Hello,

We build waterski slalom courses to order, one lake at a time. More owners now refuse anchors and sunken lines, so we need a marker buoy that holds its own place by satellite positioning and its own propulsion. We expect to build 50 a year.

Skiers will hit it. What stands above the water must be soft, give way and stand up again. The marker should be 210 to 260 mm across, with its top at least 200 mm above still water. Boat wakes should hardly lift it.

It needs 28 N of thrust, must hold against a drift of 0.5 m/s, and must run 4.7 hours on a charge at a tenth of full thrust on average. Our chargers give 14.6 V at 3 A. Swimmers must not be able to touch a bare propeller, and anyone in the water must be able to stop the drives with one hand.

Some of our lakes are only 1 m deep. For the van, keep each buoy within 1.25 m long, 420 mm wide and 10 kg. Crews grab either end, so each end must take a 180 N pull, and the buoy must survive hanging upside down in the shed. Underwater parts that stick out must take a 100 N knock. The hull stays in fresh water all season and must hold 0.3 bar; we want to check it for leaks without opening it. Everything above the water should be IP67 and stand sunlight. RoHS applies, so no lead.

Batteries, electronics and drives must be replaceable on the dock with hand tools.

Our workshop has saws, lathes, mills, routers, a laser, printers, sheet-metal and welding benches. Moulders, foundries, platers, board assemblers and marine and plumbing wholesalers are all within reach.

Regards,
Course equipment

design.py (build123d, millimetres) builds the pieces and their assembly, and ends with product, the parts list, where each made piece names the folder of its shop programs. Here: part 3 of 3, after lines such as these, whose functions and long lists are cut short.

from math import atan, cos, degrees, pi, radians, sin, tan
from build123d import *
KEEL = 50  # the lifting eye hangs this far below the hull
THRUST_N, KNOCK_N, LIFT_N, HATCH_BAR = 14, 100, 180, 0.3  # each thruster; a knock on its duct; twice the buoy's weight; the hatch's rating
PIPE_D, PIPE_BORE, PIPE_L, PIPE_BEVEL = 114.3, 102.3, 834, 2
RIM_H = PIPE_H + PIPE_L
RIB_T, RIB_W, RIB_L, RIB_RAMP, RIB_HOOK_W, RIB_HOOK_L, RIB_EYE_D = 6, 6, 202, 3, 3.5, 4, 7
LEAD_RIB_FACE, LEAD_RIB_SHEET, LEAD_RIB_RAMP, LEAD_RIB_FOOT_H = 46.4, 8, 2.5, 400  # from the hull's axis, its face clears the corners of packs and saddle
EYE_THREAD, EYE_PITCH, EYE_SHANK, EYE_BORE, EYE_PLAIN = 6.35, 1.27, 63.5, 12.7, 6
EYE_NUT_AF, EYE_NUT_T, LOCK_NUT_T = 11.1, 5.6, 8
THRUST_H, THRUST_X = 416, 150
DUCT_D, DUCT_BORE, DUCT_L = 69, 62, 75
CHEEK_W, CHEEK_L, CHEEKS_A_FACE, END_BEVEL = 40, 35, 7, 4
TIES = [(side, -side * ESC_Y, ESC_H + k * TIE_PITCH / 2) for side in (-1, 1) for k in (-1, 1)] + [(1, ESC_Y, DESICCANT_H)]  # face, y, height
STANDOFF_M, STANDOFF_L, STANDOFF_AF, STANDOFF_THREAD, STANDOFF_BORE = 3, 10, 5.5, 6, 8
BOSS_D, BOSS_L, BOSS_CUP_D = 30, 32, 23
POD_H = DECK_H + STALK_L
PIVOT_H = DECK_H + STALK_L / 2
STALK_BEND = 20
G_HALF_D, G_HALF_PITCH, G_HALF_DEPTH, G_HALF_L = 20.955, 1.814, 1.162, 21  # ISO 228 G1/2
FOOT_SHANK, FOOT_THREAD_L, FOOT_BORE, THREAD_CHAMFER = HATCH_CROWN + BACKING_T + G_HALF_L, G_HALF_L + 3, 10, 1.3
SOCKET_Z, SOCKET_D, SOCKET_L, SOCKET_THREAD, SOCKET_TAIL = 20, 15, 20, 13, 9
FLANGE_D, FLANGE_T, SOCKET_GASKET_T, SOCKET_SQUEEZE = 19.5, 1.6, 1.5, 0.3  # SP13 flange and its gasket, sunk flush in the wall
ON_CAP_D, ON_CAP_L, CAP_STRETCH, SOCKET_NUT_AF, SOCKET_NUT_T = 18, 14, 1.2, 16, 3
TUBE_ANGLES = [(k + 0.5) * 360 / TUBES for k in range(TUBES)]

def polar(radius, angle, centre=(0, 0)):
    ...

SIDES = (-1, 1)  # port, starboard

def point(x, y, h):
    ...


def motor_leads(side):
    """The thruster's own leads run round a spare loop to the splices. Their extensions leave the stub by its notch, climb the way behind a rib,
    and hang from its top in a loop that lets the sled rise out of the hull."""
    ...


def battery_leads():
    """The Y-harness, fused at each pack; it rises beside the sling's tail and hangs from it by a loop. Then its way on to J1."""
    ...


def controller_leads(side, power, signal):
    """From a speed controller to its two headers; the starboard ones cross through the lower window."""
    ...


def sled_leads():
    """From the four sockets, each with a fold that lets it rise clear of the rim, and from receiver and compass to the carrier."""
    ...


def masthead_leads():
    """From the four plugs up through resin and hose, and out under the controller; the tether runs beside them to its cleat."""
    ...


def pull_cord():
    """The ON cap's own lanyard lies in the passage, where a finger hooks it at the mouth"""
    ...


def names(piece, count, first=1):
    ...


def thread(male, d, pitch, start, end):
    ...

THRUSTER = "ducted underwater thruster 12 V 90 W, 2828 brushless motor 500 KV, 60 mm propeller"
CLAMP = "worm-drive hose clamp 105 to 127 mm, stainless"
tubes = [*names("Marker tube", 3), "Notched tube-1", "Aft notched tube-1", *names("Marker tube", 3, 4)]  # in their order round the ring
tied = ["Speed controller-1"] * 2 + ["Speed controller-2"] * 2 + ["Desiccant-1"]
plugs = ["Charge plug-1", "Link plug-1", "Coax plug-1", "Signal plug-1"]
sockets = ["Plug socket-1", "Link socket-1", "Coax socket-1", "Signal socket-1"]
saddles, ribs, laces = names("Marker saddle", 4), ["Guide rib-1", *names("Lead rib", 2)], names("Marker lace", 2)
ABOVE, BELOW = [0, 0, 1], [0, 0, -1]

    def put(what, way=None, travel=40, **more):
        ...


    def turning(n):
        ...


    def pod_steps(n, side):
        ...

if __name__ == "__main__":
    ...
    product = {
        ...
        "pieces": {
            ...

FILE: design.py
            "Stalk boss": {"folder": "stalk_boss", "material": "PVC", "finish": "#d5d0c0 plastic", "threads": [thread(False, G_HALF_D, G_HALF_PITCH, BOSS_L, BOSS_L - G_HALF_L)]},
            "Stalk foot": {"folder": "stalk_foot", "material": "ABS", "finish": "#d5d0c0 plastic", "threads": [thread(True, G_HALF_D, G_HALF_PITCH, -FOOT_SHANK, FOOT_THREAD_L - FOOT_SHANK)]},
            "Stalk head": {"folder": "stalk_head", "material": "ABS", "finish": "#d5d0c0 plastic"},
            "Barb": {"folder": "barb", "material": "ABS", "finish": "#d5d0c0 plastic"},
            "Hose": {"folder": "hose", "material": "rubber EPDM", "finish": "#d5d0c0 rubber"},
            "Pod box": {"folder": "pod_box", "material": "ASA", "finish": "#b9b8ae paint"},
            "Pod gasket": {"folder": "pod_gasket", "material": "foam", "finish": "grey foam"},  # closed-cell EPDM sponge
            "Pod lid": {"folder": "pod_lid", "material": "ABS", "finish": "#b9b8ae plastic"},
            "Ground plane": {"folder": "ground_plane", "material": "stainless steel 430", "finish": "stainless steel"},  # magnetic, for the antenna's base
            "Marker saddle": {"folder": "marker_saddle", "material": "foam", "finish": "#b5443a foam"},
            "Notched tube": {"folder": "notched_tube", "material": "foam", "finish": "#b5443a foam"},  # these two are cut from the same 30 kg/m3 noodle as the others, which gives way to fingers; 17.5 g each
            "Aft notched tube": {"folder": "aft_notched_tube", "material": "foam", "finish": "#b5443a foam"},
            "Marker tube": {"bought": "pool noodle 65 dia, closed-cell polyethylene foam of 30 kg/m3, 180 long", "material": "foam", "finish": "#b5443a foam", "grams": 18},
            "Bottom cap": {"bought": "4-inch schedule 40 PVC slip cap, ASTM D2466", "material": "PVC", "finish": "white plastic", "grams": 455},
            "Hatch cap": {"bought": "flexible cap for 4-inch pipe, 0.3 bar", "material": "rubber EPDM", "finish": "black rubber", "grams": 170},
            "Marker lace": {"bought": "polyester cord 4 mm", "material": "cord", "finish": "#b5443a fabric", "grams": 5},
            "Thruster duct": {"bought": THRUSTER, "material": "PA6-GF30", "finish": "black plastic", "grams": 75},
            "Thruster stator": {"bought": THRUSTER, "material": "copper on silicon steel, epoxy coated", "finish": "copper", "grams": 42},
            "Thruster rotor": {"bought": THRUSTER, "material": "stainless steel 316", "finish": "stainless steel", "grams": 34},
            "Bearing outer ring": {"bought": THRUSTER, "material": "stainless steel 420", "finish": "stainless steel", "grams": 0.7},
            "Bearing inner ring": {"bought": THRUSTER, "material": "stainless steel 420", "finish": "stainless steel", "grams": 0.3},
            "Port propeller": {"bought": THRUSTER, "material": "PA6-GF30", "finish": "#2f6fb5 plastic", "grams": 8},
            "Starboard propeller": {"bought": THRUSTER, "material": "PA6-GF30", "finish": "#2f6fb5 plastic", "grams": 8},
            "Spinner nut": {"bought": THRUSTER, "material": "PA6-GF30", "finish": "black plastic", "grams": 2},
            "Lug screw": {"bought": "TAPPING 2.2x13", "material": "stainless steel 316", "finish": "stainless steel"},
            "Grille tie": {"bought": "cable tie 3.6 x 290, black nylon, 180 N", "material": "pa66", "finish": "black plastic", "grams": 1.1, "flexible": True},

            "Eye bolt": {"bought": "eye bolt 1/4-20 x 2-1/2 in, stainless 316", "material": "stainless steel 316", "finish": "stainless steel", "grams": 30, "threads": [thread(True, EYE_THREAD, EYE_PITCH, EYE_SHANK, EYE_PLAIN)]},
            "Eye nut": {"bought": "hexagon nut 1/4-20, stainless 316", "material": "stainless steel 316", "finish": "stainless steel", "grams": 3.3, "threads": [thread(False, EYE_THREAD, EYE_PITCH, 0, EYE_NUT_T)]},
            "Lock nut": {"bought": "nylon-insert lock nut 1/4-20, stainless 316", "material": "stainless steel 316", "finish": "stainless steel", "grams": 3.8, "threads": [thread(False, EYE_THREAD, EYE_PITCH, 0, LOCK_NUT_T)]},
            "Fender washer": {"bought": "fender washer 1/4 x 1-1/4 in, stainless 316", "material": "stainless steel 316", "finish": "stainless steel", "grams": 9.6},
            "Sealant bead": {"bought": "marine polyurethane sealant", "material": "polyurethane", "finish": "white rubber", "grams": 0.1},
            "Stub epoxy": {"bought": "marine epoxy resin, thickened", "material": "epoxy", "finish": "#c9c4b0 plastic", "grams": 0.5},
            "Lead sealant": {"bought": "marine polyurethane sealant", "material": "polyurethane", "finish": "white rubber", "grams": 0.4},
            "Stalk sealant": {"bought": "marine polyurethane sealant", "material": "polyurethane", "finish": "white rubber", "grams": 0.2},
            "Coax sealant": {"bought": "marine polyurethane sealant", "material": "polyurethane", "finish": "black rubber", "grams": 0.1},
            "Solder splice": {"bought": "bare tinned splice sleeve for 16 AWG, filled with solder", "material": "copper", "finish": "tin", "grams": 0.2},
            "Splice potting": {"bought": "epoxy potting resin", "material": "epoxy", "finish": "#b08a3c plastic", "grams": 8},
            "Stalk potting": {"bought": "epoxy potting resin", "material": "epoxy", "finish": "#b08a3c plastic", "grams": 3},
            "Ballast": {"bought": "steel shot 2.14 kg, potted in 0.21 kg of slow epoxy resin", "material": "steel", "finish": "dark grey", "grams": 2350},
            "Trim bag": {"bought": "bag of zinc-plated steel shot 0.25 kg", "material": "steel", "finish": "grey fabric", "grams": 250},
            "Battery pack": {"bought": "LiFePO4 battery pack 12.8 V 6 Ah, 12 A, with protection board and thermistor", "finish": "#2a62b0 plastic", "grams": 730},
            "Battery sling": {"bought": "polyester cord 3 mm", "material": "cord", "finish": "orange fabric", "grams": 4},
            "Sling tail": {"bought": "polyester cord 3 mm", "material": "cord", "finish": "orange fabric", "grams": 4},
            "Lead wrap": {"bought": "whipping twine, waxed polyester", "material": "cord", "finish": "black fabric", "grams": 0.2},
            "Tether knot": {"bought": "aramid cord 1.5 mm, 2 kN", "material": "cord", "finish": "yellow fabric", "grams": 0.1},
            "Harness splice": {"bought": "butt splice for three 16 AWG leads in adhesive shrink sleeve, 25 A", "material": "copper", "finish": "yellow plastic", "grams": 1.5},
            "Fuse holder": {"bought": "in-line blade fuse holder with 15 A fuse", "finish": "black rubber", "grams": 10},
            "Battery plug": {"bought": "XT60 cable connector, 30 A", "material": "PA6", "finish": "yellow plastic", "grams": 3.5},
            "Bullet connector": {"bought": "3.5 mm bullet connector pair in shrink sleeve, 30 A", "material": "brass", "finish": "black plastic", "grams": 1.5},
            "Speed controller": {"bought": "reversible brushless speed controller 30 A, 2 to 4 cells", "finish": "#3aa655 plastic", "grams": 30},
            "Receiver": {"bought": "GNSS receiver board, I2C, SMA, 5 V 0.7 W", "finish": "red plastic", "grams": 12},
            "Compass": {"bought": "three-axis compass sensor board, I2C, 3.3 V", "finish": "blue plastic", "grams": 2},
            "Desiccant": {"bought": "silica gel sachet 10 g", "material": "paper", "finish": "white fabric", "grams": 10},
            "Cable tie": {"bought": "cable tie 3.6 x 140, nylon, 180 N", "material": "pa66", "finish": "black plastic", "grams": 0.7, "flexible": True},
            "Standoff": {"bought": "male-female hexagon standoff M3 x 10 + 6, nylon", "material": "PA6", "finish": "natural white nylon", "grams": 0.3,
                         "threads": [thread(True, STANDOFF_M, 0.5, 0, -STANDOFF_THREAD), thread(False, STANDOFF_M, 0.5, STANDOFF_L, STANDOFF_L - STANDOFF_BORE)]},
            "Board screw": {"bought": "ISO7045 M3x8", "material": "PA6", "finish": "natural white nylon", "grams": 0.1},
            "Saddle stud": {"bought": "ROD M4x97", "material": "stainless steel 316", "finish": "stainless steel"},
            "Stud washer": {"bought": "ISO7089 M4", "material": "stainless steel 316", "finish": "stainless steel"},
            "Stud nut": {"bought": "ISO10511 M4", "material": "stainless steel 316", "finish": "stainless steel"},
            "Collar screw": {"bought": "TAPPING 2.9x16", "material": "stainless steel 316", "finish": "stainless steel"},
            "Lifting loop": {"bought": "polyester cord 4 mm", "material": "cord", "finish": "orange fabric", "grams": 2},
            "Plug socket": {"bought": "keyed in-line power socket, 2 poles, 7 A", "material": "PA6", "finish": "#d09a3a plastic", "grams": 2},
            "Link socket": {"bought": "keyed in-line signal socket, 2 poles, 3 A", "material": "PA6", "finish": "#d5d0c0 plastic", "grams": 2},
            "Coax socket": {"bought": "FAKRA in-line coax socket, 50 ohm, for RG-174", "material": "PA6", "finish": "#d5d0c0 plastic", "grams": 2},
            "Signal socket": {"bought": "keyed in-line signal socket, 8 poles, 2 A", "material": "PA6", "finish": "#d5d0c0 plastic", "grams": 2},
            "Charge plug": {"bought": "keyed in-line power plug, 2 poles, 7 A", "material": "PA6", "finish": "#d09a3a plastic", "grams": 3},
            "Link plug": {"bought": "keyed in-line signal plug, 2 poles, 3 A", "material": "PA6", "finish": "#d5d0c0 plastic", "grams": 3},
            "Coax plug": {"bought": "FAKRA in-line coax plug, 50 ohm, for RG-174", "material": "PA6", "finish": "#d5d0c0 plastic", "grams": 3},
            "Signal plug": {"bought": "keyed in-line signal plug, 8 poles, 2 A", "material": "PA6", "finish": "#d5d0c0 plastic", "grams": 3},
            "Test valve": {"bought": "brass tyre valve stem with core, for an 8.5 mm hole", "material": "brass", "finish": "brass", "grams": 11},
            "Clamp band": {"bought": CLAMP, "material": "stainless steel 316", "finish": "stainless steel", "grams": 30},
            "Clamp screw": {"bought": CLAMP, "material": "stainless steel 316", "finish": "stainless steel", "grams": 9},
            "Controller": {"bought": "ESP32 controller board, 5 V 1 W", "finish": "#262626 plastic", "grams": 9},
            "Radio": {"bought": "radio module with chip aerial, 3.3 V 0.3 W", "finish": "#d5d0c0 plastic", "grams": 3},
            "Controller screw": {"bought": "TAPPING 2.2x6.5", "material": "stainless steel 316", "finish": "stainless steel"},
            "Charge socket": {"bought": "sealed push-pull panel socket for the SP13 cut-out, 4 gilt poles, 5 A, IP68", "material": "PA6", "finish": "black plastic", "grams": 8,
                              "threads": [thread(True, SOCKET_THREAD, 1, -FLANGE_T, -SOCKET_TAIL)]},
            "Socket gasket": {"bought": "flat panel gasket 19.5 x 13 x 1.5, silicone of 40 Shore A", "material": "silicone", "finish": "black rubber", "grams": 0.3},
            "Socket nut": {"bought": "panel nut M13x1, nylon", "material": "PA6", "finish": "black plastic", "grams": 0.4, "threads": [thread(False, SOCKET_THREAD, 1, 0, SOCKET_NUT_T)]},
            "ON cap": {"bought": "sealed push-on plug cap with shorting link and lanyard, the on/off switch", "material": "rubber CR", "finish": "black rubber", "grams": 4},
            "Blank cap": {"bought": "sealed push-on blank cap with lanyard, IP68", "material": "rubber CR", "finish": "black rubber", "grams": 3},  # its lanyard is not drawn
            "Antenna plug": {"bought": "MMCX in-line coax connector pair in shrink sleeve, 50 ohm, for RG-174", "material": "brass", "finish": "black plastic", "grams": 1.5},
            "Lid insert": {"bought": "INSERT M3x4"},
            "Lid screw": {"bought": "ISO10642 M3x8", "material": "stainless steel 316", "finish": "stainless steel"},
            "Antenna tape": {"bought": "double-sided acrylic foam tape 12 x 0.6, outdoor grade, 0.6 MPa, 50 long", "material": "acrylic foam", "finish": "grey foam", "grams": 0.3},
            "Antenna": {"bought": "multi-band GNSS antenna 82 x 60 x 22.5, IP67, with 0.22 m of coax and a magnet base of 15 N", "material": "ASA", "finish": "#ded8c8 plastic", "grams": 110},
        },
        "bodies": {
            "hull": [],
            "stalk": ["Hose-1"],
            "port rotor": turning(1),
            "starboard rotor": turning(2),
            "masthead": ["Barb-2", "Stalk head-1", "Pod box-1", *names("Lid insert", 4), "Radio-1", "Controller-1", *names("Controller screw", 3), "Charge socket-1", "Socket nut-1", "ON cap-1",
                         "Socket gasket-1", "Coax sealant-1", "Antenna plug-1", "Tether knot-1", "Pod gasket-1", "Pod lid-1", *names("Lid screw", 4), "Ground plane-1", *names("Antenna tape", 2), "Antenna-1", *saddles, *tubes, *laces],
        },
        "joins": [
            ["Bottom cap-1", "Hull pipe-1", "glue"],
            *[[rib, "Hull pipe-1", "glue"] for rib in ribs],
            *[[bead, "Bottom cap-1", "glue"] for bead in names("Sealant bead", 2)],
            ["Ballast-1", "Bottom cap-1", "glue"],
            ["Trim bag-1", "Ballast-1", "rests"],
            ["Battery pad-1", "Hull pipe-1", "press"],
            # Collars, spacer, fuse holders and radio are stuck on with double-sided tape
            *[[collar, f"Battery pack-{k // 4 + 1}", "glue"] for k, collar in enumerate(names("Battery collar", 8))],
            ["Battery pack-1", "Battery pad-1", "rests"],
            ["Battery pack-2", "Battery spacer-1", "rests"],
            *[[f"Battery spacer-{n}", f"Battery pack-{n}", "glue"] for n in (1, 2)],
            *[["Battery sling-1", held, "tie"] for held in (*names("Battery pack", 2), "Trim bag-1")],
            *[["Sling tail-1", held, "tie"] for held in ("Battery sling-1", "Guide rib-1", "Lead wrap-1")],
            *[[holder, "Battery spacer-2", "glue"] for holder in names("Fuse holder", 2)],
            *[[f"{a}-{n}", f"{b}-{n}", "glue"] for n in (1, 2) for a, b in (("Stub epoxy", "Strut stub"), ("Strut cap", "Strut stub"), ("Lead sealant", "Strut cap"))],
            *[[f"Splice potting-{n}", f"{wall}-{n}", "glue"] for n in (1, 2) for wall in ("Strut cap", "Strut stub")],
            *[[splice, f"Splice potting-{k // 3 + 1}", "glue"] for k, splice in enumerate(names("Solder splice", 6))],
            *[[bonded, "Hull pipe-1", "glue"] for bonded in (*names("Stub epoxy", 2), *names("Strut cap", 2))],
            *[[f"End cheek-{n}", f"Strut stub-{n}", "rests"] for n in (1, 2)],
            *[[tie, held, "tie"] for n in (1, 2) for tie in names("Grille tie", 4, 4 * n - 3) for held in (f"Thruster duct-{n}", *names("Thruster grille", 2, 2 * n - 1))],
            *[[tie, held, "tie"] for tie, item in zip(names("Cable tie", len(TIES)), tied) for held in (item, "Sled plate-1")],
            ["Lifting loop-1", "Sled plate-1", "tie"],
            *[[socket, "Top collar-1", "rests"] for socket in sockets],
            *[[plug, socket, "press"] for plug, socket in zip(plugs, sockets)],  # held by their contacts and a latch
            ["Hatch cap-1", "Hull pipe-1", "press"],
            ["Clamp band-1", "Hatch cap-1", "clamp"],
            ["Test valve-1", "Backing disc-1", "glue"],
            ["Test valve-1", "Hatch cap-1", "press"],
            *[["Stalk potting-1", wall, "glue"] for wall in ("Stalk boss-1", "Stalk foot-1")],
            ["Stalk sealant-1", "Stalk foot-1", "glue"],
            ["Barb-1", "Stalk foot-1", "glue"],
            ["Barb-2", "Stalk head-1", "glue"],
            *[["Hose-1", barb, "press"] for barb in names("Barb", 2)],
            ["Stalk head-1", "Pod box-1", "glue"],
            *[[insert, "Pod box-1", "press"] for insert in names("Lid insert", 4)],  # knurled, and melted in
            ["Radio-1", "Pod box-1", "glue"],
            ["Coax sealant-1", "Pod box-1", "glue"],
            ["ON cap-1", "Charge socket-1", "snap"],
            ["Tether knot-1", "Pod box-1", "tie"],
            ["Ground plane-1", "Pod lid-1", "glue"],
            # Once a cord has sawn through its tape, the antenna lifts out of the marker on its slack lead and uncovers the lid's screws
            *[[tape, bonded, "glue"] for tape in names("Antenna tape", 2) for bonded in ("Ground plane-1", "Antenna-1")],
            *[[saddle, "Pod box-1", "glue"] for saddle in saddles],
            *[[tube, saddle, "glue"] for half in (0, 1) for tube in tubes[4 * half:4 * half + 4] for saddle in saddles[2 * half:2 * half + 2]],
        ],
        "joints": [
            {"name": "port propeller", "type": "hinge", "on": "hull", "moves": "port rotor", "at": point(-THRUST_X, 0, THRUST_H), "axis": [0, 1, 0]},
            {"name": "starboard propeller", "type": "hinge", "on": "hull", "moves": "starboard rotor", "at": point(THRUST_X, 0, THRUST_H), "axis": [0, 1, 0]},
            {"name": "stalk roll", "type": "hinge", "on": "hull", "moves": "stalk", "at": point(0, 0, PIVOT_H), "axis": [0, 1, 0], "range": [-STALK_BEND, STALK_BEND], "flexes": "Hose-1"},
            {"name": "stalk pitch", "type": "hinge", "on": "stalk", "moves": "masthead", "at": point(0, 0, PIVOT_H), "axis": [1, 0, 0], "range": [-STALK_BEND, STALK_BEND], "flexes": "Hose-1"},
        ],
        # Direct drive: 500 KV gives 0.019 N m an ampere, so 0.13 N m at 7 A; 4,500 rpm under load.
        "drives": [{"joint": f"{name} propeller", "by": [f"Thruster stator-{n}", f"Thruster rotor-{n}"], "rated": 0.13, "peak": 0.2, "speed": 27000, "brake": False} for n, name in ((1, "port"), (2, "starboard"))],
        "beside": ["Blank cap-1"],  # it takes the ON cap's place whenever the buoy is off
        "balances": True,  # it floats upright on its ballast, and lies on its side ashore
        # Rails and their users:
        #   VBAT 12.8 V, 22 A: two packs, each through its 15 A fuse, the Y-harness and the XT60 pair to J1.
        #   Charge 14.6 V, 3 A: socket, gold plug, J2, a Schottky diode and a 5 A fuse to VBAT; the socket's charge contact is dead without a charger.
        #   VSW 12.8 V, 22 A: VBAT through two P-channel MOSFETs, which only the ON cap's link (socket, link plug, J2; under 250 ohm) holds on; pulling the cap cuts the drives.
        #   ON sense 0.13 V, 58 microamperes at most: a divider on VBAT, read by a comparator; too little to eat a wet contact.
        #   Port motor, 7 A, 10.5 A peak: three leads and bullets from speed controller 1; its power on J4 behind a 10 A fuse, its pulse on J8.
        #   Starboard motor, 7 A, 10.5 A peak: three leads and bullets from speed controller 2; its power on J3 behind a 10 A fuse, its pulse on J9.
        #   5 V, 1 A: converter on VSW; feeds the controller (J7, signal plug), with the radio on its ribbon, and the receiver (J5).
        #   3.3 V, 0.1 A: regulator on 5 V; feeds the compass (J6) and the I2C pull-ups.
        #   Antenna: fed by the receiver through the coax and its two 50 ohm plugs, under the hatch and in the pod.
        # Each lead to the carrier ends in its header's keyed plug, which is not drawn
        "cables": [*motor_leads(-1), *motor_leads(1), *battery_leads(), *controller_leads(-1, "J4", "J8"), *controller_leads(1, "J3", "J9"), *sled_leads(), *masthead_leads(), pull_cord()],
        "order": [
            put("Bottom cap-1"),
            put(names("Sealant bead", 2), in_place="poured"),
            put("Skirt-1", BELOW),
            put("Fender washer-1", BELOW),
            {"group": "eye", "steps": [put("Eye bolt-1"), put("Eye nut-1", ABOVE, 70)]},
            put("@eye", BELOW, 70),
            put("Fender washer-2", ABOVE, 90),
            put("Lock nut-1", ABOVE, 90),
            put("Hull pipe-1", ABOVE, 70),
            put("Ballast-1", in_place="poured"),
            *[step for n, side in enumerate(SIDES, 1) for step in (
                {"group": f"pod {n}", "steps": pod_steps(n, side)}, put(f"Stub epoxy-{n}", in_place="poured"), put(f"@pod {n}", [side, 0, 0]))],
            put("Guide rib-1", ABOVE, RIB_L + 10),
            put(ribs[1:], ABOVE, RIM_H - LEAD_RIB_FOOT_H + 10),  # over the motor leads, which are drawn taut to the rim; a foam plug presses both home while the cement sets
            {"group": "stack", "steps": [
                put("Battery pad-1"), *[put(f"{piece}-{n}", ABOVE) for n in (1, 2) for piece in ("Battery pack", "Battery spacer")], put("Trim bag-1", BELOW),
                *[put(names("Battery collar", 8)[k::2], [0, 1 - 2 * k, 0]) for k in (0, 1)],
                put(names("Fuse holder", 2), ABOVE), put("Battery sling-1", in_place="tied"), put(names("Harness splice", 2), ABOVE)]},
            put("@stack", ABOVE, PIPE_L),
            put("Sling tail-1", in_place="tied"),
            put("Lead wrap-1", in_place="wound"),
            {"group": "sled", "steps": [
                put("Sled plate-1"),
                put(names("Saddle stud", 2), [1, 0, 0], 100),
                *[put(f"Leg cheek-{n}", [side, 0, 0], 60) for n, side in enumerate(SIDES, 1)],
                *[put(cheek, [SIDES[k // (CHEEKS_A_FACE - 2)], 0, 0], 60) for k, cheek in enumerate(names("Saddle cheek", 2 * CHEEKS_A_FACE - 4))],
                {"group": "collar", "steps": [put("Top collar-1"), put(names("Hold-down post", 2), ABOVE), put(names("Collar screw", 2, 3), BELOW)]},
                put("@collar", ABOVE),
                put(names("Collar screw", 2), ABOVE),
                *[step for n, side in enumerate(SIDES, 1) for step in (
                    put(f"End cheek-{n}", [side, 0, 0]), put(names("Stud washer", 2, 2 * n - 1), [side, 0, 0]),
                    put(names("Stud nut", 2, 2 * n - 1), [side, 0, 0]), put(names("Standoff", 4, 4 * n - 3), [side, 0, 0], 60),
                    put(("Carrier board-1", "Receiver-1")[n - 1], [side, 0, 0], 60), put(names("Board screw", 4, 4 * n - 3), [side, 0, 0], 60),
                    put(f"Speed controller-{n}", [side, 0, 0], 60), put(names("Bullet connector", 3, 3 * n - 2), [side, 0, 0], 60))],
                put(names("Standoff", 2, 9), ABOVE), put("Compass-1", ABOVE), put(names("Board screw", 2, 9), ABOVE),
                put("Desiccant-1", [1, 0, 0], 60),
                put(names("Cable tie", len(TIES)), in_place="tied"),
                put("Lifting loop-1", in_place="tied"),
                put(sockets, ABOVE),
                put("Battery plug-2", [-1, 0, 0], 60), put("Battery plug-1", BELOW, 60)]},  # the hull's leads are plugged in with the sled held at the rim
            put("@sled", ABOVE, 580),
            put(plugs, ABOVE, 90),
            {"group": "pod", "steps": [put("Pod box-1"), put(names("Lid insert", 4), ABOVE), put("Stalk head-1", BELOW), put("Barb-2", BELOW)]},
            {"group": "hatch", "steps": [
                put("Hatch cap-1"), put("Backing disc-1", BELOW, 50), put("Test valve-1", BELOW, 70), put("Stalk foot-1", ABOVE), put("Stalk boss-1", BELOW, 50),
                put("Stalk sealant-1", in_place="poured"), put("Stalk potting-1", in_place="poured"),  # round leads and tether, whose free ends then go up into the open pod
                put(["Clamp band-1", "Clamp screw-1"], BELOW), put("Barb-1", ABOVE), put("Hose-1", ABOVE), put("@pod", ABOVE),
                put("Tether knot-1", in_place="tied"), put("Radio-1", path=[[4, 0, 0], [0, 0, 6], [8, 0, 0], [0, 0, 50]]),
                put("Socket gasket-1", [-1, 0, 0]), put("Charge socket-1", [-1, 0, 0]), put("Socket nut-1", path=[[20, 0, 0], [0, 0, 50]]),
                put("Controller-1", ABOVE), put(names("Controller screw", 3), ABOVE), put("Antenna plug-1", ABOVE), put("Coax sealant-1", in_place="poured"),
                put("Pod gasket-1", ABOVE), put("Pod lid-1", ABOVE), put(names("Lid screw", 4), ABOVE), put("Ground plane-1", ABOVE), put(names("Antenna tape", 2), ABOVE), put("Antenna-1", ABOVE),
                put("ON cap-1", [-1, 0, 0]), *[put(saddle, [0, 1 - k // 2 * 2, 0]) for k, saddle in enumerate(saddles)],
                *[put(tube, [*polar(1, a), 0], 80) for tube, a in zip(tubes, TUBE_ANGLES)], put(laces, in_place="threaded")]},
            put("@hatch", ABOVE, 60),
            put("Blank cap-1", [-1, 0, 0]),
        ],
        "show": [
            {"move": {"port propeller": -1440, "starboard propeller": 1440}, "seconds": 2, "steady": True},
            {"move": {"port propeller": -2160, "starboard propeller": 720, "stalk roll": 12}, "seconds": 1.2, "steady": True},
            {"move": {"port propeller": -1440, "starboard propeller": 0, "stalk roll": -10, "stalk pitch": 10}, "seconds": 1.4, "steady": True},
            {"move": {"port propeller": 0, "starboard propeller": -1440, "stalk roll": 0, "stalk pitch": 0}, "seconds": 1.6, "steady": True},
        ],
        # Afloat, with its cables, it draws 830 mm and its metacentric height is 92 mm.
        "spec": {"grams": 9070, "size": [369, None, 1104], "volts": 12.8, "watts": 185, "run_hours": 4.7,
                 "ip": 67,  # that of antenna and pod; the hull below the hatch stays under water for good
                 "loads": [*[{"on": f"Thruster duct-{n}", "newtons": THRUST_N, "way": [0, 1, 0], "at": point(side * THRUST_X, 0, THRUST_H)} for n, side in enumerate(SIDES, 1)],
                           *[{"on": f"Thruster duct-{n}", "newtons": KNOCK_N, "way": ABOVE, "at": point(side * THRUST_X, 0, THRUST_H - DUCT_D / 2)} for n, side in enumerate(SIDES, 1)],
                           {"on": "Eye bolt-1", "newtons": LIFT_N, "way": [0, 0, -1], "at": point(0, 0, EYE_THREAD - KEEL)},
                           {"on": "Pod box-1", "newtons": LIFT_N, "way": ABOVE, "at": point(0, 0, POD_H)},
                           {"in": "Hull pipe-1", "bar": HATCH_BAR}],
                 "flows": [{"of": "water", "bar": 0.05, "bore": 10, "in": point(side * THRUST_X, DUCT_L / 2 - 8, THRUST_H + DUCT_BORE / 3), "out": point(side * THRUST_X, 8 - DUCT_L / 2, THRUST_H + DUCT_BORE / 3)}
                           for side in SIDES]},
    }
